**Kick-off: tracked glazing robot**

Glazing contractors keep asking us for a small tracked machine that drives through a building, grips heavy panes by vacuum and sets them in the frame. We are a small shop and build to order, each machine for one customer, about 20 a year. Parts and labour should stay under €60,000 a machine.

**Handling**
- Panes up to 600 kg at 3.3 m from the turning axis.
- 250 kg at 6 m, pane upright.
- Centre of an upright 250 kg pane up to 6.5 m above ground.
- Working arc of at least 270° without moving the machine.
- Take panes lying flat on trestles or standing in a rack. Turn them freely in their own plane and swing them 25° to each side.
- The operator may grip a pane 150 mm off its centre.
- Vacuum to EN 13155: twice the load held, and no single vacuum failure may drop a pane.

**Getting there**
- Through an opening 900 mm wide and 2.2 m high.
- Over site ramps 700 mm wide between kerbs and 15° steep, up and down.
- At least 4 km/h on the level.
- On a trailer bed 3.7 m long; machine mass at most 2,250 kg.

**On site**
- Finished floors: no marks, and no more than 16 kN under any one support.
- Outdoors, a full day without mains. Indoors, no exhaust, from one 230 V, 16 A CEE supply.
- Rain, dust and rough handling. One fitter must be able to service it with ordinary tools.

Layout, drives, materials, processes and suppliers are open. I want to see the load cases first, then a layout with its alternatives, then a verdict on every line above.

---

**Six metres of reach from a 2-tonne machine**

Two loads size everything: 600 kg at 3.3 m and 250 kg at 6 m. I allow 175 kg for the vacuum head, which hangs at the same end.

On tracks alone the second load is hopeless. Even with the tracks 900 mm apart over all, the tipping line is 0.45 m from the middle. Pane and head pull with about 2,290 kg m and the machine holds about 680. Closing that gap takes some 3.6 t of ballast, against a mass limit of 2,250 kg. So the machine gets four folding legs, swung out to 45°.

With the legs pulled out by 880 mm, the feet stand about 3.8 m apart each way and the rear tipping line is 1.89 m from the slew axis. The worst direction is the end of the slew, 165° round. There 250 × 3.9 + 175 × 3.5 = 1,590 kg m stands against about 1,500 kg × 1.6 m = 2,400, a factor of 1.5. With the legs left short the line moves in to 1.26 m and the machine tips, so the pull-out stays.

For the arm I compare a knuckle boom with a telescope. Two arms of 2.72 m would reach 6 m. With an upright pane at 3.3 m, though, the elbow stands about 3.9 m above the floor, which is through most ceilings. A telescope stays low, so I take that.

It has five nested box tubes, from 160 x 220 down to 80 x 100 mm, all 5 mm S355. Three stages of 1,100 mm run on cylinders and bring an upright pane to 5.6 m. The last 1,200 mm has no drive of its own and is pinned by hand. A fourth cylinder would work, but long reach is the rare job and the cost aim decides against it. The price is some handling: the head is stood on the ground, the pin is drawn, and the telescope runs the third stage along the tube.

The smallest tube is the weakest. At 6 m it carries about 9.3 kN m where it leaves the third stage: 9.3e6 / 45,300 mm³ = 205 MPa, against 355. Greased PA6 pads guide the tubes and are still 395 mm apart or more at full stroke.

**What each axis needs and gets**

Lift: 775 kg × 9.81 × 3.55 m is 27 kN m, plus about 6 for the boom. A 100 mm bore at 210 bar pushes 165 kN on a 317 mm lever with the boom level, so 52 kN m. At the top, 79°, the lever shrinks to 188 mm and gives 31, but there the load is close in.

Slew: the ring sees about 30 kN m of tilting moment, and I buy one rated for 75. Two degrees out of level asks about 1 kN m of turning torque; the worm drive gives 4.5.

Telescope: at full stroke the pads press with about 120 kN in all. At a friction of 0.1 that is 12 kN, and each 55 mm cylinder gives 32.

Tilt: an upright 600 kg pane with the head needs 5.9 kN m. The 75 mm cylinder gives 9.9 with the boom level, and 7.1 with the boom at its lowest, 14° down. A 70 mm bore would give only 6.2 there, which is thin.

Swivel and rotation: a 63 mm cylinder on a 100 mm lever gives 3.5 kN m, against about 2 needed. A pane held 150 mm off centre asks 0.9 kN m of the rotation worm, which is rated for 1.2.

Legs: the worst foot at the brief's loads takes about 25.5/4 + 33/(2 × 2.68) = 12.5 kN. In the 60 x 100 x 10 extension that makes 220 MPa. The leg cylinder sees 101 kN, or 229 bar. That is more than the pump's 210, so its holding valve carries the load and I buy cylinders rated for 350 bar.

**Holding the pane**

I use five pads of 370 mm. At 0.75 bar and a friction of 0.5 each holds about 364 kg upright, so five slip at 1,820 kg. Four pads would reach 1,460 kg, but only 1,090 if one leaked, short of twice the load. Two pumps feed two circuits, and both circuits reach every pad through a changeover valve with a flow fuse. Either circuit alone holds all five pads, and a leaking pad shuts itself off.

**Power, and the way through the building**

A day outdoors on batteries means 20 kWh or so, which the cost aim rules out. A 12.5 kW diesel drives one gear pump: 30 l/min at 210 bar is 10.5 kW. At a pump efficiency of 0.85 that takes 12.4, before fan and alternator, so a smaller pump or a larger engine is due. A 2.2 kW mains motor drives a second pump of 5 l/min for indoors, where everything simply moves more slowly.

The rubber tracks are non-marking. Their two drives pull 2 × 750 / 0.1375 = 10.9 kN. A 15° ramp asks 5.1 kN plus about 2 for rolling. Cylinders slide the track units between 600 and 900 mm over all: narrow for the kerbed ramps, wide for steadier driving.

**Plate, tube and few special parts**

At 20 a year no casting pattern pays. Chassis, legs, column and head are laser-cut S355 plate and sawn tube, welded, with bores and seats machined where they locate something. The deck is 25 mm quenched plate, since it takes the slew ring's moment to the leg pivots. Housing and tanks are sheet steel, cut and bent. Pins are turned from 42CrMo4, and one 35 mm fork pin serves 13 places. Cylinders, slew drives, travel drives, pumps, valves and suction pads are bought.

Slewing stops at 165° each way. Hoses can therefore pass straight up through the ring with some slack, and no oil swivel is needed in the column. They run from the valve banks down through the housing, forward between the girders, up the column and under the boom. Two spring reels pay out oil and power to the nose. Between the telescope cylinders there is only steel pipe.

Assembly follows the frames. The track units slide into the chassis. The crane base is built aside and bolted on. The power pack goes in and the housing is lowered over it. The column drops through the upper plate turned by 20°, then turns back to be bolted. The boom is nested from the smallest tube outward. Legs and head follow, and then hood, doors and hatch close the machine. For service there are side doors, a rear hatch to the caps, a cover over filter and strainer, and a hood that lifts off the valves.

**Verdicts**

- 600 kg at 3.3 m, 250 kg at 6 m: met by calculation; overload test to follow. The boom reaches 6.8 m, but the load allowed beyond 6 m over the rear must be proven first. So must any load chart that allows 360 kg at 6 m with the pads down: (360 + 175) × 3.9 = 2,090 kg m against 2,400 is a factor of only 1.15. Until then the load limiter stops a loaded boom at 6 m, and allows no more than 250 kg with the last tube out.
- Height 6.5 m: met, 7.7 m.
- Arc 270°: met, 330°, but over the rear the boom must be raised first, so that the reels under it clear the hood.
- Flat, upright, free turning, 25° to each side: met, with 30° of swivel, but a 600 kg pane held upright with the boom at its lowest is to be tested, since the tilt cylinder has 20% in hand there before friction: 6.2 × (75/70)² = 7.1 kN m, where a 70 mm bore would leave only 5%. The legs' cylinder has the same bore but is too thick, 93 mm at the gland against 90 between the adapter plates, so I buy one with a screwed-in gland, 87 mm. The boom's collars are 3 mm shallower underneath to let its barrel pass. The pads lie level only up to 24° of boom angle, and they reach a pane flat on the floor only from about 3.5 m out.
- 150 mm off centre: not shown yet. The rotation drive holds it. With pads of 340 mm the worst one would slip at about 1.75 times a 600 kg load, and miss the factor of two above about 525 kg. Those of 370 mm reach 1.75 × (370/340)² = 2.07. That hangs on the assumed friction of 0.5, so a slip test off centre must confirm it, or the pads must grow.
- EN 13155: met by calculation for a dry pane held at its centre; to be tested. Twice 600 kg needs a friction of 0.5 × 1,200/1,820 = 0.33. Wet glass may give less, and would then need more pad area.
- Opening 900 x 2,200: met, 846 x 1,955, with 27 mm to spare on each side. The body is about 600 wide; the cross bars of the pad frame set the width.
- Kerbs 700: met, 600 over the tracks.
- Ramp 15°: pull met. Nose down I estimate tipping at 18°, so this is to be tested; steeper ramps are taken nose up. That way it is about 23°, with the centre of gravity taken as 1 m high: 0.756 − tan 18° = tan 23°. Braking, or pulling away uphill in reverse, can use up the 3° in hand nose down, so the machine must keep its nose uphill on 15° ramps too, driving up and backing down, and a plate on its rear wall says so, as the manual must. A cut-off by the level sensor would act only on the ramp, and so brake the machine just where it tips.
- 4 km/h: met on the diesel, 5. Missed on mains, 5 × 5/30 = 0.8, and 2.2 kW cannot give 4: will that do indoors? If not, a battery for travelling has to be sized and housed, which the model doesn't have.
- Bed 3.7 m: met, 3.36 m. Mass: met, 2,000 kg.
- 16 kN per support: not shown. The 12.5 kN above has four feet sharing evenly; on two opposite ones the worst takes 25.5/2 + 33/(2 × 2.68) = 18.9. The leg cylinders have only pressure switches, so sensors that show each foot's load must replace them. Up to 14.5 kN is my estimate at full reach; to be tested.
- No marks: met. The tracks leave none. The feet are painted steel plates, which would mark a floor, so each has a 10 mm sole of non-marking rubber bonded under it.
- A day outdoors, 230 V indoors: provided for, since 20 kWh takes about 7 l of diesel and the tank holds 14; fuel for a day to be tested.
- Rain, dust, rough handling and service: to be tested.
- €60,000: not costed, which must be done before release. Welded plate, the undriven last stage, the diesel and the shared pin serve it.

One more weak spot is the leg's swing bushes, which see about 108 MPa under the worst foot load. They stand still then, but they need their grease. The 40 mm swing pin is worse off: that load bends it to about 590 MPa, and 14.5 kN to 690, against some 650 for 42CrMo4. It must get thicker, and its bushes with it.

design.py (build123d, millimetres) builds the pieces and their assembly, and ends with product, the parts list, where each made piece names the folder of its shop programs. Its other words: bodies: what moves as one, the first standing still; joins: how the copies of a body hold; joints: a tree, each at 0 in the pose drawn; stops: copies that meet at the end of a range; loops: pins that close a linkage; couples: gears, screws, belts and cables; cables: drawn only; order: each copy with the way it comes from, and how far; show: about six seconds of the product at work; yearly: how many are made in a year; spec: the ratings, loads, sizes and flows of such a product; drives: what moves each axis; tools: tool points with their payload. Part 1 of 6:

FILE: design.py
"""600: tracked glazing robot with slewing telescopic boom, four support legs and a three-axis vacuum head.

The slew axis stands on the origin, forward is -y and the machine's left is +x.
"""

import math
from collections import namedtuple
from functools import cache

from build123d import *


SIDES = (1, -1)  # left, right
CLINCH_D = 8.7  # the shank of a self-clinching nut M6
CLEARANCE = {4: 4.5, 5: 5.5, 6: 6.6, 8: 9, 10: 11, 12: 13.5, 16: 17.5, 20: 22}  # holes for screws, ISO 273 medium
PITCH = {3: 0.5, 4: 0.7, 5: 0.8, 6: 1, 8: 1.25, 10: 1.5, 12: 1.75, 16: 2, 18: 1, 20: 2.5, 22: 1.5, 36: 1.5}  # M18, M22 and M36 are fine
WELD_PLAY = 0.4  # a cut window over the tube or boss that is welded into it
VENT_D = 7  # in hollows that are welded shut
PILOT_PLAY, PILOT_CHAMFER, CLAMP_HOLE = 0.2, 0.5, 10  # the seats of both slew drives are faced, and locate them
SWITCH_D, SWITCH_L, SWITCH_PLUG, SWITCH_GAP = 18, 46, 10, 4  # proximity switches M18

# Tracks: rubber, 180 x 72 x 33
TRACK_W, TRACK_PITCH, TRACK_LINKS, TEETH = 180, 72, 33, 12
TRACK_IN, TRACK_BELT, TRACK_OUT = 119, 142, 155  # radii round the wheels
PITCH_R = TEETH * TRACK_PITCH / math.tau
WHEELBASE = (TRACK_LINKS - TEETH) * TRACK_PITCH / 2
IDLER_Y, AXLE_Z = -300, TRACK_OUT
SPROCKET_Y = IDLER_Y + WHEELBASE
GAUGE, GAUGE_IN, GAUGE_OUT = 290, 210, 360  # track centre from the middle: as it stands, 600 and 900 over all
BEAM_IN, BEAM_T, BEAM_R = 62, 10, 95  # the track beam's side plates
BEAM_OUT = BEAM_IN + BEAM_T
BEAM_TOP = (-165, 310, 238, 8)  # top plate: from y, to y, underside, thickness
ROLLER_D, ROLLER_YS = 90, (-135, 0, 135, 270)
ROLLER_Z = AXLE_Z - TRACK_IN + ROLLER_D / 2
YOKE_T, YOKE_H, YOKE_END, YOKE_BRIDGE_T = 10, 50, -157, 15
BULKHEAD_Y, BULKHEAD_T, TENSION_TRAVEL = -120, 20, 40
HUB_D, MOTOR_D, SPROCKET_T, SPROCKET_PCD, DRIVE_PCD = 150, 120, 20, 172, 150
SERVICE = (-100, 135, 138, 215)  # window in the outer plate: y from, y to, z from, z to
SERVICE_LAP, COVER_T = 18, 2
SLEEVE, SLEEVE_WALL, SLIDE_Z = 70, 4.5, 190
SLIDE_TUBE, SLIDE, SEAM_GROOVE = (65, 65, 8), 60.4, (8, 1)  # milled to suit its measured sleeve; the groove clears the sleeve's seam and spreads the grease
SLEEVE_HALF, SLEEVE_NIPPLE_X = 132, 125
SLIDE_L = GAUGE_IN - BEAM_OUT + SLEEVE_HALF
SLIDE_YS = {1: (-160, 190), -1: (-60, 290)}
GAUGE_RAM_Y, GAUGE_RAM_BOLTS = {1: 25, -1: 105}, 46

# Chassis and crane base
GIRDER_X, GIRDER_T, BELLY_Z, BELLY_T = 103, 12, 118, 8
CROSS_YS, SADDLE_Y, SADDLE_W, SADDLE_T = (-330, 490), 355, 90, 20
NOSE_Y, BUMPER, BUMPER_Z, BUMPER_HALF, BUMPER_CAP_T = -445, (50, 80, 5), 255, 112, 5
EYE_X, EYE_Z, EYE_T, BALL_Y, BALL_PLATE_T = 170, 272, 15, -447, 20
DECK_Z, DECK_T, DECK_W, DECK_L, SLEW_SEAT = 335, 25, 560, 820, 2
DECK_TOP = DECK_Z + DECK_T
DECK_SCREWS = [(x, s * 368) for s in SIDES for x in (-65, 0, 65)]
UPPER_Z, UPPER_T, UPPER_EAR, UPPER_BORE, UPPER_FRONT_R = 580, 20, 55, 380, 285
UPPER_TOP = UPPER_Z + UPPER_T
POST_X, POST_Y, POST, POST_SCREW_YS, POST_TAP = 240, 230, (40, 220), (-84, -42, 42, 84), 46  # the rear post
DOWEL_D, DOWEL_L, DOWEL_IN, DOWEL_HOLE = 16, 40, 22, 16.03  # pressed into both ends of each post
SLEW_RANGE, SLEW_STOP_R, SLEW_STOP_T, SLEW_STOP_LIFT = 165, (188, 207), 20, 3
MAST, MAST_X, MAST_FOOT_T, MAST_TOP, SIDE_PAD_Z = (40, 40, 4), -245, 10, 1185, 1120
SIDE_PAD, SIDE_PAD_SCREWS, SIDE_VALVE_Y, SIDE_GAUGE_PORT, MAST_ACCESS = (300, 510, 45), (-60, 40), 60, (13, 0, 27), 20

# Legs, each about its swing axis with +y outward
PIVOT_X, PIVOT_Y, SWING = 215, 205, 90
SPLAY = {-1: 12, 1: 0}  # as the front and the rear legs stand
FORK, CHEEK_T = 90, 12  # inside width and plates of every fork that takes the 35 pin
FOLD_Y, FOLD_Z, FOLD = 165, 442, 103
LEG, LEG_Z, LEG_MOUTH, LEG_TOP, CAP_T = (80, 120, 4.5), 390, 1760, 1830, 5
PULL_OUT, PULL_OUT_Z, LEG_STROKE, LEG_LOCK_Z = (60, 100, 10), 485, 880, 1425
LINER_L, LINER_PLAY, SEAM_RELIEF, STRAP_H = 50, 0.4, (12, 1.5), 70  # the extension runs in two greased liners, milled to suit the measured tubes
GUIDE_PEG_HOLE, SHOE_PEG_HOLE = 8.5, 11
LEG_RAM_FOOT, LEG_RAM_HEAD = (0, 755), (45, 1715)
FOOT_SWING, LEGS_DOWN = (-8, 196), 93.84  # until the plate meets the arm; where the feet, pulled out, meet level ground
FOOT_PIVOT, FOOT, FOOT_T, SOLE_T, FOOT_DROP, FOOT_LUG_T, FOOT_FORK = (385, 1805), 180, 10, 10, 52, 10, 98
HAND_HOLD, HAND_HOLD_AT = (90, 26), (280, 1800)
RIB_T, RIB_END, LOWER_RIB_Z = 20, 82, 372
RIB_TAIL, INDEX_R, INDEX_GRIP = (20, 93), 58, 45  # a pin through the upper plate locks the upper rib's tail
SWING_STOP_Y, SWING_SWITCH_R = -72, 85  # the tail meets a screw at each end, and lies under a switch at 45 degrees

# Column and boom. The boom's pieces lie about its axis, y = 0 over the heel pin, -y toward the nose
FLANGE_D, FLANGE_T, FLANGE_PILOT, FLANGE_LOBE = 370, 23, 2, (15, 200)  # the lobe tells a switch that the boom points ahead
LOBE_NOTCH, LOBE_TURN = 44, 20  # the column goes in turned, its lobe through a notch of the upper plate and past the stop
COLUMN_IN, COLUMN_T, COLUMN_WEB_T, COLUMN_TOP, COLUMN_BOSS_L = 83, 12, 8, 1430, 16
COLUMN_FRONT, COLUMN_BACK, COLUMN_KNEE = (-20, 92), (116, 222), 830  # y of each web at its foot and top
HEEL, HEEL_DROP, BOOM_DIP, LIFT = (252, 1569), 160, 6, (-8, 85)
LIFT_FOOT, LIFT_HEAD = (-95, 650), (-320, -240)
LUG_OUT, LUG_T = 70, 12
Section = namedtuple("Section", "w h tail mouth")
SECTIONS = [Section(160 - 20 * k, 220 - 30 * k, 315 - 5 * k, -1325 - 60 * k) for k in range(4)] + [Section(80, 100, 295, -1650)]
BOOM_WALL, STROKE, MANUAL_STROKE = 5, 1100, 1200
COLLAR_T, COLLAR_SET, COLLAR_RIM, COLLAR_SILL = 25, 5, 25, 22  # the sill, under the tube, clears the tilt cylinder
TELE_RAMS, TELE_BOLTS, TELE_FLANGE = [(-74, 163), (74, 163), (0, 220)], 31, 86  # (x, z) of each extension cylinder
TELE_PIPES, ROD_HEAD = [(-116, 176), (32, 170), (46, 228)], (44, 16)  # (x, z) of the pipe along each barrel; the rod's port head
PAD_L, PAD_REACH, PAD_PLAY, PAD_SET, PAD_CHAMFER = 130, 38, 0.2, 70, 4.5  # wear pads, greased, and milled to suit the measured tubes
PAD_PEG, PAD_PEG_YS, PEG_D, PEG_L, PAD_PEG_HOLE = 22, (-25, 25), 22, 10, 22.5  # two brass pegs end half-way through each pad; the rest of their holes holds grease
SIDE_GAP, TOP_GAP = 5, 10
STOP_BLOCK, STOP_Y, LOCK_PIN_D, LOCK_HOLE, LOCK_PIN_SET = (16, 30, 8), 20, 16, 16.5, 45
SIGN, SIGN_T, SIGN_INSET = (-855, -235, -100, 0), 3, 15
BOOM_VALVE_AT, VALVE_PAD_T, VALVE_SCREW_GAP = (-1135, 15), 12, 80
WIRE_X, TAB_T, TAB_EYE, TAB_Y = 117, 6, 30, 200  # the length sensor's wire, and the tab for the manual extension's switch
REEL_AT, REEL_D, REEL_PCD, HANGER_T = (-1009, -279), 330, 80, 10

# Head. Adapter about the tilt axis along the boom; the rest hangs plumb under that axis
TILT_Y, TILT = -1735, (-30, 100)
SOCKET, SOCKET_FROM, SOCKET_TO, SOCKET_PIN_Y, SOCKET_HOLE = (90, 110, 6), 85, 225, 165, 35.5
SOCKET_BORE = (SECTIONS[4].w + 1, SECTIONS[4].h + 1, 8)  # milled
TILT_ANCHOR, TILT_LUG = (600, -228), (77, -157)
HEAD_VALVE_SCREWS, HOOK_AT, LAMP_AT = [(80, 35), (80, -35)], (356, -178), (270, -160)
HOOK_BUSH_D, HOOK_BUSH_L, HOOK_COLLAR_T = 30, 24, 4
LINK, LINK_TOP, LINK_BOTTOM, SMALL_FORK = (80, 80, 5), 36, -506, 36
SWIVEL_Z, SWIVEL, SWIVEL_LEVER, SWIVEL_RAM_Z = -470, 30, 100, -96
HEAD_BEAM, HEAD_BEAM_Z, HEAD_BEAM_YS, HEAD_END_T = (140, 70, 5), -600, (-190, 185), 8
HEAD_BEAM_TOP = HEAD_BEAM_Z + HEAD_BEAM[1]
CARRIER_D, CARRIER_T, CARRIER_PILOT, HUB_PLATE_D, HUB_PLATE_T, HUB_PILOT = 360, 12, 3, 300, 10, 2
BOX_X, BOX_SEAM, BOX_HALF, BOX_H, TRAY_T, BOX_T = (71, 352), 290, 182, 55, 5, 1.5
TRAY_SCREWS, BOX_SCREW_XS, BOX_SCREW_Z = [(140, 45), (140, -45)], (110, 250, 320), 28
RESERVE_AT, RESERVE_EARS, VACUUM_VALVE_AT, VACUUM_VALVE_EARS, EAR_T = (275, 0), 150, (135, 120), 45, 5
VACUUM_BOARD, VACUUM_BOARD_AT, STANDOFF_D, STANDOFF_H, BOARD_T, BOARD_INSET = (110, 90), (140, -118), 4.2, 10, 1.6, 5
PUMP_AT, PUMP_EARS, PUMP_PORT, BUFFER_SCREW_X = (36, 125), 44, (30, 0, 110), 48
UNION_SCREWS, UNION_PORT_Y, UNION_HOLE, COUNTERSINK_D = [(40, 37), (-40, -37)], 46, 50, 27
HEAD_WAY_D, HEAD_WAYS = 36, [(80, 30), (-80, 30)]
PAD_X, PAD_Y, PAD_D, PAD_H, SPRING_L = 220, 345, 370, 30, 40
BAR, BAR_HALF, RAIL, RAIL_X, STUD_HOLE = (60, 40, 3), 420, (40, 40, 3), 90, 20.5
CENTRE_BAR_T, PAD_PORT = 20, (0, 70, -5)
PAD_SPRING = (4, 36, 4, 50)  # wire, outside, active coils, free length

# Housing and power pack
HOUSE_YS, HOUSE_IN, HOUSE_T, SHELF_Z, SHELF_T = (480, 1280), 290, 3, 950, 8
FLOOR_T, FLOOR_LIP = 10, 405
FLOOR_TOP = DECK_Z + FLOOR_T
HOUSE_SCREWS = [(y, 388) for y in (520, 1060, 1240)]
DOOR = [(490, 467), (1000, 272), (1000, 945), (490, 945)]
DOOR_SCREWS = [(510, 925), (980, 925), (510, 490), (980, 440)]
HATCH, HATCH_LAP, HATCH_SCREWS = (-70, 240, 815, 920), 24, [(x, z) for x in (-82, 252) for z in (830, 895)]  # to the oil and coolant caps
RAMP_SIGN, RAMP_SIGN_T = (100, 260, 540, 640), 1.5  # on the rear wall, beside the grille
TOWER_HALF, TOWER_YS, TOWER_TOP, TOWER_BROW, HOOD_T = 286, (484, 960), 1310, (500, 1160), 2
HOOD = [(474, 1154), (768, 1448), (960, 1448), (1135, 1300)]  # the skin's middle line; its front slopes under the boom's tail
HOOD_RADII, HOOD_SCREWS = (110, 300), [(700, 1296), (900, 1296)]
GRAB_X, GRAB_AT, GRAB_D, GRAB_WALL, GRAB_EAR_T = 270, (1322, 928), 25, 2.5, 6
FUEL_XS, FUEL_T, FUEL_FLOOR_T = (-285, 95), 2, 4  # it leaves the oil tank's cover free
FUEL = [(978, SHELF_Z + FUEL_FLOOR_T), (978, 1140), (1250, 1050), (1250, SHELF_Z + FUEL_FLOOR_T)]
FUEL_SCREWS = [(x, 1266) for x in (-220, 30)]
FUEL_NECK, NECK_D, NECK_H, NECK_THREAD = (-180, 1180), 50, 22, 36
TRUNK, TRUNK_WAY, TRUNK_PITCH, TRUNK_Z, TRUNK_TOP = (4, 653), (104, 76, 10), 15, 278, 1190  # the hoses from the valve banks, 6 by 4
LEAD_WAY, LEAD_WAY_SIZE, POWER_WAY, FUEL_OUTLET, SIDE_WAY, SIDE_WAY_D = (8, 550), (110, 70, 25), (225, 885), (20, 1130), (-160, 1120), 16
EARTH_AT, INLET_Z, ISOLATOR_Z = (70, 502), 120, 45
FRONT_WAY, REAR_WAY, TRAVEL_WAY, LIFT_WAY_Z = (-55, -280), (0, 280), (355, 182), 580
ENGINE_AT, ENGINE_FEET, MOUNT_H = (-90, 746, 512), [(x, y) for x in (-150, 150) for y in (130, 350)], 40
TAIL_PIPE, TAIL_PIPE_Z, SUMP_PLUG, FLOOR_WAY_D = (-115, 405), 290, (30, 240), 60  # the exhaust and both drains go down through the floor
SHIELD, SHIELD_DROP = (-278, -120, 850, 1180), 25  # between silencer and shelf
RADIATOR_AT, RADIATOR_FEET = (-90, 1216), [(-150, -14), (150, -14)]
COOLER_AT, COOLER, COOLER_EARS, COOLER_PORT = (-160, HOUSE_YS[0] + HOUSE_T, 835), (230, 45, 200), (105, 88), (98, 57, 80)
MOTOR_AT, MOTOR_FEET = (190, 620, FLOOR_TOP + 90), [(x, y) for x in (-70, 70) for y in (140, 265)]  # IEC 90L feet
PUMP_HOLES = [(s * 35.7, t * 48.1) for s in SIDES for t in SIDES]  # group 2 pump flange, 71.4 x 96.2
TANK_AT, TANK, TANK_T, TANK_FLOOR_T, TANK_LID_T = (185, 1125), (160, 280, 500), 3, 5, 8
TANK_EARS, TANK_FILTER_Y, TANK_SUCTION_Y, TANK_NECK_Y, FILTER_EARS = [(-96, -115), (-96, 15)], -75, 25, 100, 50
TANK_WINDOW, TANK_COVER_LAP, TANK_COVER_SCREWS = (120, 256, 1000, 1258), 18, [(x, y) for x in (111, 265) for y in (1030, 1230)]  # to filter, strainer and dipstick
BATTERY_AT, BATTERY, BATTERY_ROD_Y, STRAP_T = (-157, 571), (197, 129, 205), 75, 5
MAIN_BANK_AT, MAIN_BANK_SECTIONS, LEG_BANK_AT, LEG_BANK_SECTIONS, BANK_PITCH = (30, 880), 6, (150, 730), 5, 36
BANK_PORTS, BANK_PORT_Z = (-20, 16), 112
CONTROL_AT, CONTROL_BOX, CONTROL_BOARD, CONTROL_BOSS, CONTROL_PROP_X = (-172, 575), (200, 150, 90), (170, 130), 10, 30
CONTROL_GLANDS = [(22 * k, z) for z in (50, 73) for k in range(-2, 3)]
# Pin 1 of each plug, from the board's rear right corner
CONTROL_PLUGS = {
    "supply": (21, 8), "SIDE_PUMP": (46, 7), "WORK_LAMP": (60, 7), "START_RELAY": (74, 7), "FUEL_VALVE": (88, 7), "banks": (129, 7), "head valve": (143, 7),
    "receiver": (16, 124), "level": (31, 124), "CAN banks": (46, 124), "CAN head": (56, 124), "piston pressure": (68, 124), "rod pressure": (78, 124), "side vacuum": (88, 124),
    "engine switches": (101, 124), "stop button": (124, 124), "radio stop": (140, 124), "sounder": (158, 66),
    **{name: (158, 75 + 9 * k) for k, name in enumerate(("LEG_1", "LEG_2", "LEG_3", "LEG_4", "AHEAD"))},
}
VACUUM_PLUGS = {
    "supply": (21, 8), "PUMP_A": (44, 7), "PUMP_B": (58, 7), "RELEASE_A": (72, 7), "RELEASE_B": (86, 7),
    "battery": (16, 84), "CAN": (32, 84), "VACUUM_A": (66, 84), "VACUUM_B": (80, 84),
}
RECEIVER_AT, MAINS_AT, SIDE_PUMP_AT, LEVEL_AT, STOP_AT = (-200, 715), (175, 540), (-235, 870), (-88, 765), (-240, 1230)
FUSE_BOX_AT, KEY_AT, SOUNDER_AT, SIDE_RESERVE_AT = (-150, 810), (-178, 1230), (240, 1230), (770, 1155)

# Worm slew drives: bore, raceway, wheel and housing radius, height, worm radius, its height, its case's radius and half length, the motor's end, ball, heights of the rows
Ring = namedtuple("Ring", "bore race wheel housing h worm worm_z case half motor ball rows")
SLEW, ROTATOR = Ring(95, 142, 172, 205, 100, 20, 46, 42, 95, 280, 20, (30, 56)), Ring(70, 118, 145, 175, 60, 14, 29, 28, 80, 215, 10, (30,))
SLEW_VALVE_H, SLEW_GAUGE_X, SLEW_PORT_XS = 53, 178, (220, 250)  # the valve block on the slew motor
SLEW_TURN, SLEW_RATIO, ROTATOR_RATIO, TRAVEL_RATIO = -35, 78, 62, 30
SLEW_Z = DECK_TOP - SLEW_SEAT
FLANGE_Z = SLEW_Z + SLEW.h
COLUMN_Z = FLANGE_Z + FLANGE_T
CARRIER_Z = HEAD_BEAM_Z - CARRIER_T
HUB_PLATE_Z = CARRIER_Z - ROTATOR.h - HUB_PLATE_T
BAR_Z = HUB_PLATE_Z - BAR[1] / 2
PAD_Z = HUB_PLATE_Z - BAR[1] - SPRING_L

# Cylinders with eyes: bore, barrel outside, rod, closed length, stroke, barrel length, (pin, width) of each eye
Ram = namedtuple("Ram", "bore tube rod closed stroke barrel base eye")
LEG_RAM = Ram(75, 87, 50, 958, 557, 695, (35, FORK - 2), (35, LEG[0] - 2))
LIFT_RAM = Ram(100, 115, 55, 762, 478, 620, (50, 2 * COLUMN_IN - 2), (50, 2 * (LUG_OUT - LUG_T) - 2))
TILT_RAM = Ram(75, 85, 35, 478, 321, 430, (35, FORK - 2), (30, SMALL_FORK - 2))
SWIVEL_RAM = Ram(63, 73, 36, 320, 110, 225, (30, SMALL_FORK - 2), (35, FORK - 2))
# Cylinders with a front flange: bore, barrel outside, rod, barrel length, flange thickness, stroke, rod shoulder when closed
FlangeRam = namedtuple("FlangeRam", "bore tube rod barrel flange stroke shoulder")
TELE_RAM = FlangeRam(55, 65, 30, 1215, 15, STROKE, SECTIONS[0].mouth - SECTIONS[1].mouth - COLLAR_T)
GAUGE_RAM = FlangeRam(50, 60, 25, 205, 12, GAUGE_OUT - GAUGE_IN, GAUGE_IN - BEAM_OUT - GIRDER_X - GIRDER_T)

# Pins: diameter, grip, thread of the retaining screw, greased or not. Each is 0.05 under its bore
Pin = namedtuple("Pin", "d grip thread greased")
PINS = {
    "Swing pin": Pin(40, UPPER_TOP - DECK_Z, 16, False),
    "Fork pin": Pin(35, FORK + 2 * CHEEK_T, 16, True),
    "Leg head pin": Pin(35, LEG[0] + 2 * CHEEK_T, 16, False),
    "Foot pin": Pin(25, FOOT_FORK + 2 * FOOT_LUG_T, 12, False),
    "Column pin": Pin(50, 2 * (COLUMN_IN + COLUMN_BOSS_L), 20, True),
    "Lift pin": Pin(50, 2 * LUG_OUT, 20, True),
    "Lug pin": Pin(30, SMALL_FORK + 2 * CHEEK_T, 12, False),
}
PIN_PLAY, PIN_HEAD, PIN_HEAD_OVER, PIN_TAP, PIN_RELIEF = 0.05, 6, 10, 30, (3, 0.5, 1)
GREASE_D, GREASE_DEPTH, GREASE_CROSS, NIPPLE_TAP = 5, 36, 3, 8
WASHERS = {12: (13, 37, 3), 16: (17, 50, 3), 20: (22, 60, 4)}  # ISO 7093
# Flanged bushes: bore, seat, length in the seat, flange diameter and thickness
Bush = namedtuple("Bush", "d seat length flange lip")
SWING_BUSH, FORK_BUSH, HEEL_BUSH = Bush(40, 46, 40, 60, 3), Bush(35, 41, 32, 50, 2), Bush(50, 58, 50, 70, 2.5)
BUSH_PRESS, BUSH_CLOSE, END_PLAY = 0.08, 0.1, 0.5  # the bore is turned over size, since it closes as the bush is pressed in
# Welded bosses: outside, bore, length
Boss = namedtuple("Boss", "d bore length")
SWING_TUBE = Boss(70, SWING_BUSH.seat, UPPER_Z - DECK_TOP - 2 * (SWING_BUSH.lip + END_PLAY))
FORK_BOSS_HOLE = 55
FORK_BOSS = Boss(FORK_BOSS_HOLE - WELD_PLAY / 2, FORK_BUSH.seat, FORK - 2 * (FORK_BUSH.lip + END_PLAY))
HEEL_BOSS = Boss(80, HEEL_BUSH.seat, 2 * (COLUMN_IN - HEEL_BUSH.lip - END_PLAY))
COLUMN_BOSS = Boss(70, PINS["Column pin"].d, COLUMN_BOSS_L)
FOOT_BOSS = Boss(40, PINS["Foot pin"].d, FOOT_FORK - 2 * END_PLAY)

SCREWS = {  # class 10.9 from M10
    "Axle screw": ("ISO4017", 12, 30), "Idler screw": ("ISO4017", 12, 45), "Tension screw": ("ISO4017", 16, 90),
    "Drive screw": ("ISO4762", 10, 20), "Sprocket screw": ("ISO4762", 10, 35), "Service cover screw": ("ISO7380", 6, 10),
    "Gauge flange screw": ("ISO4017", 10, 25), "Gauge rod screw": ("ISO4017", 12, 30),
    "Deck screw": ("ISO4762", 16, 45), "Slew base screw": ("ISO4017", 16, 50), "Column screw": ("ISO4762", 16, 50), "Post screw": ("ISO4017", 20, 60),
    "Slew stop screw": ("ISO4762", 16, 70), "Swing screw": ("ISO4017", 16, 40), "Guide screw": ("ISO7380", 8, 8), "Shoe screw": ("ISO7380", 6, 8), "Side pad screw": ("ISO4762", 10, 20),
    "Pin screw M12": ("ISO4017", 12, 25), "Pin screw M16": ("ISO4017", 16, 25), "Pin screw M20": ("ISO4017", 20, 30),
    "Telescope flange screw": ("ISO4017", 10, 35), "Stop screw": ("ISO7380", 8, 12),
    "Name plate screw": ("ISO7380", 5, 8), "Tail cover screw": ("ISO7380", 5, 8), "Boom valve screw": ("ISO4762", 8, 50), "Reel screw": ("ISO4017", 8, 20),
    "Head valve screw": ("ISO4762", 8, 80), "Hook screw": ("ISO4017", 12, 35), "Lamp screw": ("ISO4017", 10, 16),
    "Rotator screw": ("ISO10642", 12, 35), "Hub screw": ("ISO4762", 10, 25), "Union screw": ("ISO4762", 6, 25), "Buffer screw": ("ISO4017", 8, 20),
    "Tray screw": ("ISO4017", 8, 16), "Box screw": ("ISO7380", 5, 8), "Vacuum part screw": ("ISO7380", 5, 10), "Vacuum pump screw": ("ISO4762", 5, 12),
    "Board screw": ("ISO7045", 3, 6),
    "Engine screw": ("ISO4017", 10, 20), "Pump screw": ("ISO4762", 8, 30), "Motor screw": ("ISO4017", 8, 20), "Floor screw": ("ISO4017", 8, 16),
    "Filter screw": ("ISO4762", 8, 20), "Earth screw": ("ISO4017", 8, 10), "Battery rod": ("ROD", 8, 230),
    "Housing screw": ("ISO7380", 8, 12), "Door screw": ("ISO7380", 6, 10), "Hatch screw": ("ISO7380", 6, 10), "Hood screw": ("ISO7380", 6, 10), "Fuel tank screw": ("ISO4017", 8, 12),
    "Bank screw": ("ISO4017", 8, 20), "Shelf screw": ("ISO4762", 6, 12), "Lid screw": ("ISO4762", 4, 12),
    "Cooler screw": ("ISO7380", 6, 12), "Tank cover screw": ("ISO7380", 6, 10), "Reserve screw": ("ISO7380", 5, 16),
}
NUTS = {"Tension nut": 16, "Rod nut": 20, "Battery nut": 8, "Reserve nut": 5}


# ---------------------------------------------------------------- places

UP, DOWN, LEFT, RIGHT, BACK, AHEAD = (0, 0, 1), (0, 0, -1), (1, 0, 0), (-1, 0, 0), (0, 1, 0), (0, -1, 0)


def at(point, way=UP, across=None):
    """A place whose z points along way."""
    return Location(Plane(origin=point, z_dir=way, x_dir=across))


def spot(frame, *point):
    """A point of a frame, in the product's coordinates."""
    return tuple((frame * Pos(*point)).position)


def heading(frame, way):
    """A direction of a frame, in the product's coordinates."""
    return tuple(Vector(spot(frame, *way)) - frame.position)


def circle_of(diameter, count, start=0):
    turns = [math.radians(start + 360 * k / count) for k in range(count)]
    return [(diameter / 2 * math.cos(a), diameter / 2 * math.sin(a)) for a in turns]


def corners_of(u, v, half_u, half_v):
    return [(u + s * half_u, v + t * half_v) for s in SIDES for t in SIDES]


def shifted(points, u, v, *_):
    return [(a + u, b + v) for a, b in points]


def pair(inner, thickness):
    """Where two plates begin that stand to both sides of the middle, inner from it."""
    return inner, -inner - thickness


def swung(s, t, angle):
    """The frame of a leg, swung out so far from the machine's length."""
    return Pos(s * PIVOT_X, t * PIVOT_Y, 0) * Rot(0, 0, 90 - 90 * t - s * t * angle)


TRACKS = [Pos(s * GAUGE, 0, 0) for s in SIDES]
LEG_CORNERS = [(1, -1), (-1, -1), (1, 1), (-1, 1)]  # front left, front right, rear left, rear right
LEGS = [swung(s, t, SPLAY[t]) for s, t in LEG_CORNERS]
INDEX_HOLES = [spot(swung(s, t, angle), 0, -INDEX_R, 0)[:2] for s, t in LEG_CORNERS for angle in (SPLAY[t], SWING / 2, SWING)]
SWING_STOPS = [spot(swung(s, t, angle), side * s * t * (RIB_TAIL[0] + SCREWS["Swing screw"][1] / 2), SWING_STOP_Y, 0)[:2] for s, t in LEG_CORNERS for angle, side in ((0, 1), (SWING, -1))]
SWING_SWITCHES = [spot(swung(s, t, SWING / 2), 0, -SWING_SWITCH_R, 0)[:2] for s, t in LEG_CORNERS]
POSTS = [Pos(s * POST_X, 0, DECK_TOP) for s in SIDES] + [Pos(0, POST_Y, DECK_TOP) * Rot(0, 0, 90)]
SLEW_AT = Pos(0, 0, SLEW_Z) * Rot(0, 0, SLEW_TURN)
BOOM = Pos(0, *HEEL) * Rot(BOOM_DIP, 0, 0) * Pos(0, 0, HEEL_DROP)
NOSE = BOOM * Pos(0, TILT_Y, 0)
HEAD = Pos(NOSE.position)
ROTATOR_AT = HEAD * Pos(0, 0, CARRIER_Z) * Rot(0, 0, 90) * Rot(180, 0, 0)
BOXES = [HEAD * Pos(0, 0, HEAD_BEAM_Z) * Rot(0, 0, turn) for turn in (0, 180)]
SLEW_BASE_HOLES, SLEW_RING_HOLES = circle_of(240, 12, 15), circle_of(320, 12, 15)
SLEW_STOP_HOLES = SLEW_RING_HOLES[8:10]
SLEW_SWITCH_Z = FLANGE_Z + FLANGE_T / 2
GUIDE_SCREW_ZS = (PULL_OUT_Z + LINER_L + LEG_STROKE + 4, LEG_MOUTH - LINER_L / 2)  # the first stops the shoe, the second pegs the guide
LEG_SWITCH_Z = PULL_OUT_Z + LEG_STROKE - 14  # the extension's tail clears it only when right out
ROTATOR_BASE_HOLES = [(s * 100 * math.cos(math.radians(a)), 100 * math.sin(math.radians(a))) for s in SIDES for a in (-25, 0, 25)]
ROTATOR_RING_HOLES = circle_of(266, 8, 22.5)
SERVICE_SCREWS = corners_of((SERVICE[0] + SERVICE[1]) / 2, (SERVICE[2] + SERVICE[3]) / 2, (SERVICE[1] - SERVICE[0] + SERVICE_LAP) / 2, 25)
SIGN_SCREWS = [(y, z) for y in (SIGN[0] + SIGN_INSET, SIGN[1] - SIGN_INSET) for z in (SIGN[2] + SIGN_INSET, SIGN[3] - SIGN_INSET)]
BOOM_VALVE_SCREWS = [(BOOM_VALVE_AT[0], BOOM_VALVE_AT[1] + s * VALVE_SCREW_GAP / 2) for s in SIDES]
TAIL_SCREW_Y = SECTIONS[0].tail - 18
LOCK_PIN_Y = SECTIONS[3].mouth + LOCK_PIN_SET
STOP_SCREW_Y = STOP_Y - MANUAL_STROKE - 4
PAD_SPOTS = corners_of(0, 0, PAD_X, PAD_Y) + [(0, 0)]
VACUUM_BOARD_HOLES = corners_of(0, 0, VACUUM_BOARD[0] / 2 - BOARD_INSET, VACUUM_BOARD[1] / 2 - BOARD_INSET)
CONTROL_BOARD_HOLES = [(x, s * (CONTROL_BOARD[1] / 2 - BOARD_INSET)) for x in (BOARD_INSET - CONTROL_BOARD[0] / 2, CONTROL_PROP_X, CONTROL_BOARD[0] / 2 - BOARD_INSET) for s in SIDES]
CONTROL_LID_HOLES = corners_of(0, 0, CONTROL_BOX[0] / 2 - 7, CONTROL_BOX[1] / 2 - 7)
RESERVE_HOLES = [(RESERVE_AT[0], RESERVE_AT[1] + s * RESERVE_EARS) for s in SIDES]
VACUUM_VALVE_HOLES = [(VACUUM_VALVE_AT[0] + s * VACUUM_VALVE_EARS, VACUUM_VALVE_AT[1]) for s in SIDES]
CELL_HOLES = [(VACUUM_BOARD_AT[0] + s * 58, VACUUM_BOARD_AT[1]) for s in SIDES]
PUMP_SCREWS = [(0, s * PUMP_EARS) for s in SIDES]
CONTROL_EARS, RECEIVER_EARS, MAINS_EARS, LEVEL_EARS, FUSE_BOX_EARS = [(-60, 84), (60, 84)], [(-68, 0), (68, 0)], [(-60, 54), (60, 54)], [(-30, 0), (30, 0)], [(-44, 0), (44, 0)]
SHELF_SCREWS = shifted(CONTROL_EARS, *CONTROL_AT) + shifted(RECEIVER_EARS, *RECEIVER_AT) + shifted(MAINS_EARS, *MAINS_AT) + shifted(LEVEL_EARS, *LEVEL_AT) + shifted(FUSE_BOX_EARS, *FUSE_BOX_AT)
COOLER_SCREWS = corners_of(COOLER_AT[0], COOLER_AT[2], *COOLER_EARS)
SIDE_RESERVE_SCREWS = shifted([(s * RESERVE_EARS, 0) for s in SIDES], *SIDE_RESERVE_AT)
OIL_DRAIN = (TANK_AT[0], TANK_AT[1] + TANK_NECK_Y)
BATTERY_RODS = [(BATTERY_AT[0], BATTERY_AT[1] + s * BATTERY_ROD_Y) for s in SIDES]
TANK_TOP = FLOOR_TOP + TANK_FLOOR_T + TANK[2]
FUEL_SLOPE = math.degrees(math.atan2(FUEL[2][1] - FUEL[1][1], FUEL[2][0] - FUEL[1][0]))
FUEL_FILLER = Pos(FUEL_NECK[0], *FUEL[1]) * Rot(FUEL_SLOPE, 0, 0) * Pos(0, FUEL_NECK[1] - FUEL[1][0], FUEL_T / 2)
COLUMN_LEAN = math.degrees(math.atan2(COLUMN_FRONT[1] - COLUMN_FRONT[0], COLUMN_TOP - COLUMN_Z))


def bank_ears(sections):
    return [(s * (sections * BANK_PITCH / 2 + 28), 0) for s in SIDES]


def collar_face(k):
    """y of the front face of a section's collar."""
    return SECTIONS[k].mouth + COLLAR_SET


def pad_places(k, y):
    """The four corners of section k, where its wear pads lie."""
    return [Pos(0, y, 0) * turn * Pos(SECTIONS[k].w / 2, 0, SECTIONS[k].h / 2) for turn in (Rot(), Rot(0, 0, 180), Rot(180, 0, 0), Rot(0, 180, 0))]


def ram_places(frame_a, a, frame_b, b, pin_axis):
    """Barrel and rod of a cylinder between two pins."""
    a, b = Vector(spot(frame_a, *a)), Vector(spot(frame_b, *b))
    return [at(end, b - a, heading(frame_a, pin_axis)) for end in (a, b)]


LEG_RAMS = [ram_places(leg, (0, *LEG_RAM_FOOT), leg, (0, *LEG_RAM_HEAD), LEFT) for leg in LEGS]
LIFT_RAM_AT = ram_places(Pos(), (0, *LIFT_FOOT), BOOM, (0, *LIFT_HEAD), LEFT)
TILT_RAM_AT = ram_places(NOSE, (0, *TILT_ANCHOR), HEAD, (0, *TILT_LUG), LEFT)
SWIVEL_RAM_AT = ram_places(HEAD, (SWIVEL_LEVER, 0, SWIVEL_RAM_Z), HEAD, (SWIVEL_LEVER, 0, SWIVEL_Z), AHEAD)
TELE_RAM_AT = [BOOM * at((x, collar_face(k), z), AHEAD, LEFT) for k, (x, z) in enumerate(TELE_RAMS)]
GAUGE_RAM_AT = [at((s * (GIRDER_X + GIRDER_T), GAUGE_RAM_Y[s], SLIDE_Z), (s, 0, 0), UP) for s in SIDES]

# Each pin's middle, with z toward its head
PIN_PLACES = {
    "Swing pin": [leg * Pos(0, 0, (DECK_Z + UPPER_TOP) / 2) for leg in LEGS],
    "Fork pin": [leg * at((0, *p), (s * t, 0, 0)) for leg, (s, t) in zip(LEGS, LEG_CORNERS) for p in ((FOLD_Y, FOLD_Z), LEG_RAM_FOOT)]
    + [NOSE * at((0, *p), RIGHT) for p in ((SOCKET_PIN_Y, 0), TILT_ANCHOR, (0, 0))]
    + [HEAD * at((x, 0, SWIVEL_Z), AHEAD) for x in (0, SWIVEL_LEVER)],
    "Leg head pin": [leg * at((0, *LEG_RAM_HEAD), (s * t, 0, 0)) for leg, (s, t) in zip(LEGS, LEG_CORNERS)],
    "Foot pin": [leg * at((0, *FOOT_PIVOT), (s * t, 0, 0)) for leg, (s, t) in zip(LEGS, LEG_CORNERS)],
    "Column pin": [at((0, *p), RIGHT) for p in (LIFT_FOOT, HEEL)],
    "Lift pin": [BOOM * at((0, *LIFT_HEAD), RIGHT)],
    "Lug pin": [HEAD * at((0, *TILT_LUG), RIGHT), HEAD * at((SWIVEL_LEVER, 0, SWIVEL_RAM_Z), AHEAD)],
}
ALL_PINS = [(name, k, place) for name, places in PIN_PLACES.items() for k, place in enumerate(places)]
BOSS_PLACES = [leg * at((0, FOLD_Y, FOLD_Z), LEFT) for leg in LEGS] + [HEAD * at((0, 0, 0), LEFT), HEAD * at((0, 0, SWIVEL_Z), BACK)]
HEEL_BOSS_AT = at((0, *HEEL), LEFT)
SWING_TUBE_AT = [leg * Pos(0, 0, (DECK_TOP + UPPER_Z) / 2 + END_PLAY) for leg in LEGS]


def both_ends(place, length):
    """The two ends of a boss, each with z pointing out."""
    return [place * turn * Pos(0, 0, length / 2) for turn in (Rot(), Rot(180, 0, 0))]


def pin_ends(thread):
    """The tapped ends of all pins with that thread, with z pointing out."""
    return [both_ends(place, PINS[name].grip)[1] for name, _, place in ALL_PINS if PINS[name].thread == thread]


# ---------------------------------------------------------------- features

def outline(*corners, mode=Mode.ADD):
    """Sketch feature: a polygon; a corner (u, v, r) is rounded."""
    points, ends = [Vector(c[0], c[1]) for c in corners], []
    for k, p in enumerate(points):
        r = corners[k][2] if len(corners[k]) > 2 else 0
        a, b = (points[k - 1] - p).normalized(), (points[(k + 1) % len(points)] - p).normalized()
        half = math.acos(a.dot(b)) / 2
        ends.append((p + a * (r / math.tan(half)), p + (a + b).normalized() * (r / math.sin(half) - r), p + b * (r / math.tan(half))))
    add(face_through(ends), mode=mode)


def contour(*nodes):
    """Sketch feature: an outline, anticlockwise, through points (u, v) and round eyes (u, v, r)."""
    eyes = [(Vector(n[0], n[1]), n[2] if len(n) > 2 else 0) for n in nodes]
    normals = []
    for (p, r), (q, s) in zip(eyes, eyes[1:] + eyes[:1]):
        normals.append(math.atan2((q - p).Y, (q - p).X) - math.acos((r - s) / (q - p).length))
    ends = []
    for k, (p, r) in enumerate(eyes):
        turn = (normals[k] - normals[k - 1]) % math.tau
        ends.append([p + Vector(math.cos(a), math.sin(a)) * r for a in (normals[k - 1], normals[k - 1] + turn / 2, normals[k])])
    add(face_through(ends))


def face_through(ends):
    edges = []
    for k, (first, middle, last) in enumerate(ends):
        if (last - first).length > 1e-6:
            edges.append(Edge.make_three_point_arc(first, middle, last))
        edges.append(Edge.make_line(last, ends[(k + 1) % len(ends)][0]))
    return Face(Wire(edges))


def folded(path, t, *radii):
    """Sketch feature: the section of a sheet t thick, bent along its middle line with these inside radii."""
    points = [Vector(*p) for p in path]
    ways = [(b - a).normalized() for a, b in zip(points, points[1:])]
    sides = []
    for side in SIDES:
        row = []
        for k, p in enumerate(points):
            a, b = ways[max(k - 1, 0)], ways[min(k, len(ways) - 1)]
            q = p + Vector(-(a + b).Y, (a + b).X) * (side * t / 2 / (1 + a.dot(b)))
            inside = a.cross(b).Z * side > 0
            row.append((q.X, q.Y, radii[min(k - 1, len(radii) - 1)] + (0 if inside else t) if 0 < k < len(ways) else 0))
        sides.append(row)
    outline(*sides[0], *sides[1][::-1])


def panel(u0, u1, v0, v1, r=0, mode=Mode.ADD):
    """Sketch feature: a rectangle between limits."""
    outline((u0, v0, r), (u1, v0, r), (u1, v1, r), (u0, v1, r), mode=mode)


def holes(d, *centres):
    """Sketch feature: round holes."""
    with Locations(*centres):
        Circle(d / 2, mode=Mode.SUBTRACT)


def slots(length, width, *centres, turn=0):
    """Sketch feature: round-ended slots."""
    with Locations(*centres):
        SlotOverall(length, width, rotation=turn, mode=Mode.SUBTRACT)


def box_section(w, h, wall):
    """Sketch feature: a cold-formed hollow section, EN 10219."""
    RectangleRounded(w, h, 2 * wall)
    RectangleRounded(w - 2 * wall, h - 2 * wall, wall, mode=Mode.SUBTRACT)


def tube_window(w, h, wall, *centres):
    """Sketch feature: windows for a hollow section that is welded in."""
    with Locations(*centres):
        RectangleRounded(w + WELD_PLAY, h + WELD_PLAY, 2 * wall, mode=Mode.SUBTRACT)


def block(x0, x1, y0, y1, z0, z1, r=0, along=Axis.Z, mode=Mode.ADD):
    """Solid feature: a block between limits, its edges along one axis rounded."""
    solid = Solid.make_box(abs(x1 - x0), abs(y1 - y0), abs(z1 - z0), Plane((min(x0, x1), min(y0, y1), min(z0, z1))))
    add(solid.fillet(r, solid.edges().filter_by(along)) if r else solid, mode=mode)


def rounds(d, length, way, *starts, mode=Mode.ADD):
    """Solid feature: cylinders from these points along one direction."""
    add([Solid.make_cylinder(d / 2, length, Plane(origin=p, z_dir=way)) for p in starts], mode=mode)


def drilled(d, depth, way, *starts):
    """Solid feature: holes from these points along one direction."""
    rounds(d, depth, way, *starts, mode=Mode.SUBTRACT)


def blind_thread(d, depth, way, *starts):
    """Solid feature: blind tapped holes; the tap drill goes three pitches further."""
    drilled(d, depth, way, *starts)
    drilled(d - PITCH[d], depth + 3 * PITCH[d], way, *starts)


def turned(*profile, place=Location(), mode=Mode.ADD):
    """Solid feature: a profile of (radius, height), turned about the z of place."""
    with BuildSketch(Plane.XZ) as section:
        outline(*profile)
    add(Solid.revolve(section.sketch.face(), 360, Axis.Z).moved(place), mode=mode)


def pilot(d, height, place):
    """Solid feature: a spigot for a bore of that diameter."""
    r = (d - PILOT_PLAY) / 2
    turned((0, 0), (r, 0), (r, height - PILOT_CHAMFER), (r - PILOT_CHAMFER, height), (0, height), place=place)


def level(points, z):
    return [(x, y, z) for x, y in points]


def upright(x, points):
    return [(x, y, z) for y, z in points]


ALONG_X, ALONG_Y = at((0, 0, 0), LEFT), at((0, 0, 0), BACK)


# ---------------------------------------------------------------- chassis

def make_girder():
    nose_top = BUMPER_Z + BUMPER[1] / 2
    with BuildPart() as girder:
        with BuildSketch(Plane.YZ):
            outline((NOSE_Y, 215), (-370, 110, 30), (560, 110, 60), (760, 225, 60), (1270, 262, 20), (1270, DECK_Z), (165, DECK_Z), (150, 318, 10), (-150, 318, 10),
                    (-165, DECK_Z), (-400, DECK_Z), (-400, nose_top), (NOSE_Y, nose_top))
            tube_window(SLEEVE, SLEEVE, SLEEVE_WALL, *[(y, SLIDE_Z) for s in SIDES for y in SLIDE_YS[s]])
            holes(GAUGE_RAM.tube + 2, *[(y, SLIDE_Z) for y in GAUGE_RAM_Y.values()])
            holes(10, *[(y, SLIDE_Z + s * GAUGE_RAM_BOLTS) for y in GAUGE_RAM_Y.values() for s in SIDES])
            slots(70, 44, TRAVEL_WAY, turn=90)  # travel hoses
            holes(36, (1225, 296))  # rear lashing eye
        extrude(amount=GIRDER_T)
    return girder.part


def make_belly_plate():
    with BuildPart() as belly:
        with BuildSketch():
            panel(-GIRDER_X, GIRDER_X, -360, 540)
            holes(30, (0, -250), (0, 400))  # drains
        extrude(amount=BELLY_T)
    return belly.part


def make_cross_plate():
    with BuildPart() as plate:
        with BuildSketch(Plane.XZ):
            panel(-GIRDER_X, GIRDER_X, BELLY_Z + BELLY_T, DECK_Z - SADDLE_T - 10)
            panel(-70, 70, 175, 290, 15, Mode.SUBTRACT)  # hose way
        extrude(amount=BELLY_T)
    return plate.part


def make_saddle():
    with BuildPart() as saddle:
        with BuildSketch():
            panel(-GIRDER_X, GIRDER_X, SADDLE_Y - SADDLE_W / 2, SADDLE_Y + SADDLE_W / 2)
            holes(16, *DECK_SCREWS[:3])
        extrude(amount=SADDLE_T)
    return saddle.part


def make_gauge_sleeve():
    with BuildPart() as sleeve:
        with BuildSketch(Plane.YZ):
            box_section(SLEEVE, SLEEVE, SLEEVE_WALL)
        extrude(amount=SLEEVE_HALF, both=True)
        drilled(6, SLEEVE_WALL, DOWN, (SLEEVE_NIPPLE_X, 0, SLEEVE / 2))
    return sleeve.part


def make_floor():
    edge, middle, length = HOUSE_IN - FLOOR_T / 2, DECK_Z + FLOOR_T / 2, HOUSE_YS[1] - HOUSE_YS[0] - 2 * (HOUSE_T + 1)
    with BuildPart() as floor:
        with BuildSketch(Plane.XZ.offset(-HOUSE_YS[0] - HOUSE_T - 1)):
            folded([(-edge, FLOOR_LIP), (-edge, middle), (edge, middle), (edge, FLOOR_LIP)], FLOOR_T, 14)
        extrude(amount=-length)
        with BuildSketch(Plane.XY.offset(DECK_Z)), Locations(TRUNK):
            RectangleRounded(*TRUNK_WAY)
        extrude(amount=FLOOR_T, mode=Mode.SUBTRACT)
        drilled(FLOOR_WAY_D, FLOOR_T, UP, *level(shifted([TAIL_PIPE, SUMP_PLUG], *ENGINE_AT) + [OIL_DRAIN], DECK_Z))
        drilled(10, FLOOR_T, UP, *level(shifted(ENGINE_FEET, *ENGINE_AT), DECK_Z))
        drilled(8, FLOOR_T, UP, *level(shifted(RADIATOR_FEET, *RADIATOR_AT) + shifted(MOTOR_FEET, *MOTOR_AT) + shifted(TANK_EARS, *TANK_AT) + BATTERY_RODS + [EARTH_AT], DECK_Z))
        for x in pair(HOUSE_IN - FLOOR_T, FLOOR_T):
            drilled(8, FLOOR_T, LEFT, *upright(x, HOUSE_SCREWS))
    return floor.part


def make_bumper():
    with BuildPart() as bumper:
        with BuildSketch(Plane.YZ):
            box_section(*BUMPER)
        extrude(amount=BUMPER_HALF, both=True)
        drilled(VENT_D, BUMPER[2], UP, (0, 0, -BUMPER[1] / 2))
    return bumper.part


def make_bumper_cap():
    with BuildPart() as cap:
        with BuildSketch(Plane.YZ):
            RectangleRounded(BUMPER[0] - BUMPER[2], BUMPER[1] - BUMPER[2], 1.5 * BUMPER[2])
        extrude(amount=BUMPER_CAP_T)
    return cap.part


def make_lashing_eye():
    root = BUMPER_HALF + BUMPER_CAP_T
    with BuildPart() as eye:
        with BuildSketch(Plane.XZ):
            contour((root, BUMPER_Z - 18), (EYE_X, EYE_Z, 36), (root, BUMPER_Z + 30))
            holes(44, (EYE_X, EYE_Z))
        extrude(amount=EYE_T / 2, both=True)
    return eye.part


def make_ball_plate():
    with BuildPart() as plate:
        with BuildSketch():
            outline((-GIRDER_X, -405), (-GIRDER_X, -460, 10), (-60, -482, 10), (60, -482, 10), (GIRDER_X, -460, 10), (GIRDER_X, -405))
            holes(16, (0, BALL_Y))
        extrude(amount=BALL_PLATE_T)
    return plate.part


# ---------------------------------------------------------------- track units

def beam_holes():
    """Sketch feature: what both side plates of a track beam have."""
    holes(CLEARANCE[12], *[(y, ROLLER_Z) for y in ROLLER_YS])
    slots(TENSION_TRAVEL + CLEARANCE[12], CLEARANCE[12], (IDLER_Y + 5, AXLE_Z))


def make_inner_track_plate():
    with BuildPart() as plate:
        with BuildSketch(Plane.YZ):
            contour((IDLER_Y, AXLE_Z, BEAM_R), (SPROCKET_Y, AXLE_Z, BEAM_R))
            beam_holes()
            holes(MOTOR_D + 1, (SPROCKET_Y, AXLE_Z))
            holes(CLEARANCE[10], *shifted(circle_of(DRIVE_PCD, 6), SPROCKET_Y, AXLE_Z))
            holes(CLEARANCE[12], *[(y, SLIDE_Z) for y in GAUGE_RAM_Y.values()])
        extrude(amount=BEAM_T)
    return plate.part


def make_outer_track_plate():
    end = SPROCKET_Y - 60
    with BuildPart() as plate:
        with BuildSketch(Plane.YZ):
            contour((IDLER_Y, AXLE_Z, BEAM_R), (end, AXLE_Z - BEAM_R), (end, AXLE_Z + BEAM_R))
            holes(2 * BEAM_R + 10, (SPROCKET_Y, AXLE_Z))
            beam_holes()
            panel(*SERVICE, 15, Mode.SUBTRACT)
            holes(6, *SERVICE_SCREWS)
        extrude(amount=BEAM_T)
    return plate.part


def make_track_top_plate():
    with BuildPart() as plate:
        with BuildSketch():
            panel(-BEAM_IN, BEAM_IN, *BEAM_TOP[:2])
        extrude(amount=BEAM_TOP[3])
    return plate.part


def make_bulkhead():
    with BuildPart() as bulkhead:
        with BuildSketch(Plane.XZ):
            panel(-BEAM_IN, BEAM_IN, AXLE_Z - YOKE_H / 2, BEAM_TOP[2])
            holes(16, (0, AXLE_Z))
        extrude(amount=-BULKHEAD_T)
    return bulkhead.part


def make_gauge_slide():
    with BuildPart() as slide:
        with BuildSketch(Plane.YZ):
            box_section(*SLIDE_TUBE)
            Rectangle(SLIDE, SLIDE, mode=Mode.INTERSECT)
            panel(-SEAM_GROOVE[0] / 2, SEAM_GROOVE[0] / 2, SLIDE / 2 - SEAM_GROOVE[1], SLIDE, mode=Mode.SUBTRACT)
        extrude(amount=SLIDE_L / 2, both=True)
    return slide.part


def make_yoke_arm():
    with BuildPart() as arm:
        with BuildSketch(Plane.YZ):
            contour((IDLER_Y, 0, YOKE_H / 2), (YOKE_END, -YOKE_H / 2), (YOKE_END, YOKE_H / 2))
            holes(CLEARANCE[12], (IDLER_Y, 0))
        extrude(amount=YOKE_T)
    return arm.part


def make_yoke_bridge():
    with BuildPart() as bridge:
        with BuildSketch(Plane.XZ):
            Rectangle(2 * (BEAM_IN - YOKE_T), YOKE_H)
        extrude(amount=YOKE_BRIDGE_T)
    return bridge.part


def make_sprocket():
    root, tip = TRACK_IN - 0.1, PITCH_R + 2
    with BuildPart() as sprocket:
        with BuildSketch(Plane.YZ):
            Circle(root)
            with PolarLocations(0, TEETH):
                outline((root - 4, -15), (tip, -6, 4), (tip, 6, 4), (root - 4, 15))
            holes(HUB_D + WELD_PLAY, (0, 0))
            holes(CLEARANCE[10], *circle_of(SPROCKET_PCD, 6))
        extrude(amount=SPROCKET_T / 2, both=True)
    return sprocket.part


def make_service_cover():
    with BuildPart() as cover:
        with BuildSketch(Plane.YZ):
            panel(SERVICE[0] - SERVICE_LAP - 3, SERVICE[1] + SERVICE_LAP + 3, SERVICE[2] - 8, SERVICE[3] + 8, 15)
            holes(CLEARANCE[6], *SERVICE_SCREWS)
        extrude(amount=COVER_T)
    return cover.part


# ---------------------------------------------------------------- crane base and side pick-up

PIVOTS = [(s * PIVOT_X, t * PIVOT_Y) for s, t in LEG_CORNERS]

POST_SCREWS = [spot(post, 0, y, 0)[:2] for post in POSTS for y in POST_SCREW_YS]
MAST_SCREWS = POST_SCREWS[4:8]
DOWELS = [spot(post, 0, 0, 0)[:2] for post in POSTS]
PLATE_CLAMPS = corners_of(0, 0, 205, 100)  # both plates are screwed down here to be bored


def make_deck():
    with BuildPart() as deck:
        with BuildSketch():
            RectangleRounded(DECK_W, DECK_L, 50)
            holes(2 * SLEW.bore - 10, (0, 0))
            holes(SWING_BUSH.d, *PIVOTS)
            holes(DOWEL_HOLE, *DOWELS)
            holes(CLEARANCE[16], *DECK_SCREWS, *SLEW_BASE_HOLES)
            holes(CLEARANCE[20], *POST_SCREWS)
            holes(CLAMP_HOLE, *PLATE_CLAMPS)
            slots(150, 46, REAR_WAY)
            slots(90, 46, FRONT_WAY)
        extrude(amount=DECK_T)
        drilled(2 * SLEW.housing + PILOT_PLAY, SLEW_SEAT, DOWN, (0, 0, DECK_T))
    return deck.part


def make_upper_plate():
    with BuildPart() as plate:
        with BuildSketch():
            Circle(UPPER_FRONT_R)
            panel(-PIVOT_X, PIVOT_X, -2 * UPPER_FRONT_R, 0, mode=Mode.INTERSECT)
            RectangleRounded(2 * (PIVOT_X + UPPER_EAR), 2 * (PIVOT_Y + UPPER_EAR), UPPER_EAR)
            holes(UPPER_BORE, (0, 0))
            holes(LOBE_NOTCH, *circle_of(FLANGE_D, 1, 90 + LOBE_TURN))
            holes(SWING_BUSH.d, *PIVOTS)
            holes(DOWEL_HOLE, *DOWELS)
            holes(CLEARANCE[20], *POST_SCREWS)
            holes(CLAMP_HOLE, *PLATE_CLAMPS)
            holes(LOCK_HOLE, *INDEX_HOLES)
            holes(16, *SWING_STOPS)
            holes(SWITCH_D, *SWING_SWITCHES)
        extrude(amount=UPPER_T)
    return plate.part


def make_post():
    height = UPPER_Z - DECK_TOP
    with BuildPart() as post:
        with BuildSketch():
            Rectangle(*POST)
        extrude(amount=height)
        for z, way in ((0, UP), (height, DOWN)):
            blind_thread(20, POST_TAP, way, *[(0, y, z) for y in POST_SCREW_YS])
            drilled(DOWEL_D, DOWEL_IN + 2, way, (0, 0, z))
        drilled(SWITCH_D, POST[0], LEFT, (-POST[0] / 2, 0, SLEW_SWITCH_Z - DECK_TOP))
    return post.part


def stop_flank(y):
    """A point on the radial flank of both slew stops, which share the dead angle."""
    return y * math.tan(math.radians(180 - SLEW_RANGE) / 2), y


def make_slew_stop():
    (x0, y0), (x1, y1) = stop_flank(SLEW_STOP_R[0]), stop_flank(POST_Y - POST[0] / 2)
    with BuildPart() as stop:
        with BuildSketch():
            outline((x0, y0), (x1, y1), (-x1, y1), (-x0, y0))
        extrude(amount=SLEW_STOP_T)
    return stop.part


def make_slew_dog():
    (x0, y0), (x1, y1) = stop_flank(SLEW_STOP_R[0] - 8), stop_flank(SLEW_STOP_R[1] - 2)
    with BuildPart() as dog:
        with BuildSketch():
            outline((66, -128, 10), (-66, -128, 10), (-66, -173, 10), (-x0, -y0), (-x1, -y1), (x1, -y1), (x0, -y0), (66, -173, 10))
            holes(CLEARANCE[16], *SLEW_STOP_HOLES)
        extrude(amount=SLEW_STOP_T)
    return dog.part


def make_mast_foot():
    with BuildPart() as foot:
        with BuildSketch():
            panel(-POST_X - 30, 24 - POST_X, 5 - POST[1] / 2, POST[1] / 2 - 5, 8)
            holes(CLEARANCE[20], *MAST_SCREWS)
        extrude(amount=MAST_FOOT_T)
    return foot.part


def make_mast():
    with BuildPart() as mast:
        with BuildSketch(Plane.XY.offset(UPPER_TOP + MAST_FOOT_T)):
            box_section(*MAST)
        extrude(amount=MAST_TOP - UPPER_TOP - MAST_FOOT_T)
        drilled(CLEARANCE[10], MAST[2], LEFT, *[(-MAST[0] / 2, 0, SIDE_PAD_Z + z) for z in SIDE_PAD_SCREWS])
        drilled(MAST_ACCESS, MAST[2], RIGHT, *[(MAST[0] / 2, 0, SIDE_PAD_Z + z) for z in SIDE_PAD_SCREWS])  # for the screws' heads
    return mast.part


# ---------------------------------------------------------------- pins, bushes and bosses

def pin(size):
    r, half = (size.d - PIN_PLAY) / 2, size.grip / 2
    head, top = (size.d + PIN_HEAD_OVER) / 2, size.grip / 2 + PIN_HEAD
    neck, root, radius = half - PIN_RELIEF[0], r - PIN_RELIEF[1], PIN_RELIEF[2]
    with BuildPart() as part:
        turned((0, -half), (r - 1, -half), (r, -half + 1), (r, half), (head, half), (head, top - 1), (head - 1, top), (0, top))
        turned((root, neck, radius), (head + 1, neck), (head + 1, half), (root, half, radius), mode=Mode.SUBTRACT)  # run-out for the grinding wheel
        blind_thread(size.thread, PIN_TAP, UP, (0, 0, -half))
        if size.greased:  # grease way
            drilled(6, NIPPLE_TAP, DOWN, (0, 0, top))
            drilled(GREASE_D, GREASE_DEPTH + GREASE_D, DOWN, (0, 0, top))
            drilled(GREASE_CROSS, r, RIGHT, (r, 0, top - GREASE_DEPTH))
    return part.part


def make_swing_pin():
    return pin(PINS["Swing pin"])


def make_fork_pin():
    return pin(PINS["Fork pin"])


def make_leg_head_pin():
    return pin(PINS["Leg head pin"])


def make_foot_pin():
    return pin(PINS["Foot pin"])


def make_column_pin():
    return pin(PINS["Column pin"])


def make_lift_pin():
    return pin(PINS["Lift pin"])


def make_lug_pin():
    return pin(PINS["Lug pin"])


def bush(size):
    bore, seat = (size.d + BUSH_CLOSE) / 2, (size.seat + BUSH_PRESS) / 2
    with BuildPart() as part:
        turned((bore, -size.length), (seat - 0.5, -size.length), (seat, -size.length + 1.5), (seat, 0), (size.flange / 2, 0), (size.flange / 2, size.lip),
               (bore + 0.5, size.lip), (bore, size.lip - 0.5))
    return part.part


def make_swing_bush():
    return bush(SWING_BUSH)


def make_fork_bush():
    return bush(FORK_BUSH)


def make_heel_bush():
    return bush(HEEL_BUSH)


def boss(outside, bore, length):
    r, b, half = outside / 2, bore / 2, length / 2
    with BuildPart() as part:
        turned((b, 0.5 - half), (b + 0.5, -half), (r - 0.5, -half), (r, 0.5 - half), (r, half - 0.5), (r - 0.5, half), (b + 0.5, half), (b, half - 0.5))
    return part.part


def make_swing_tube():
    with BuildPart() as tube:
        add(boss(*SWING_TUBE))
        drilled(6, SWING_TUBE.d / 2, AHEAD, (0, 0, 0))  # one nipple between the bushes greases both
    return tube.part


def make_fork_boss():
    return boss(*FORK_BOSS)


def make_heel_boss():
    return boss(*HEEL_BOSS)


def make_column_boss():
    return boss(*COLUMN_BOSS)


def make_foot_boss():
    return boss(*FOOT_BOSS)


def make_filler_neck():
    with BuildPart() as neck:
        turned((0, 0), (NECK_D / 2, 0), (NECK_D / 2, NECK_H - 1), (NECK_D / 2 - 1, NECK_H), (0, NECK_H))
        drilled(NECK_THREAD, NECK_H, UP, (0, 0, 0))
    return neck.part
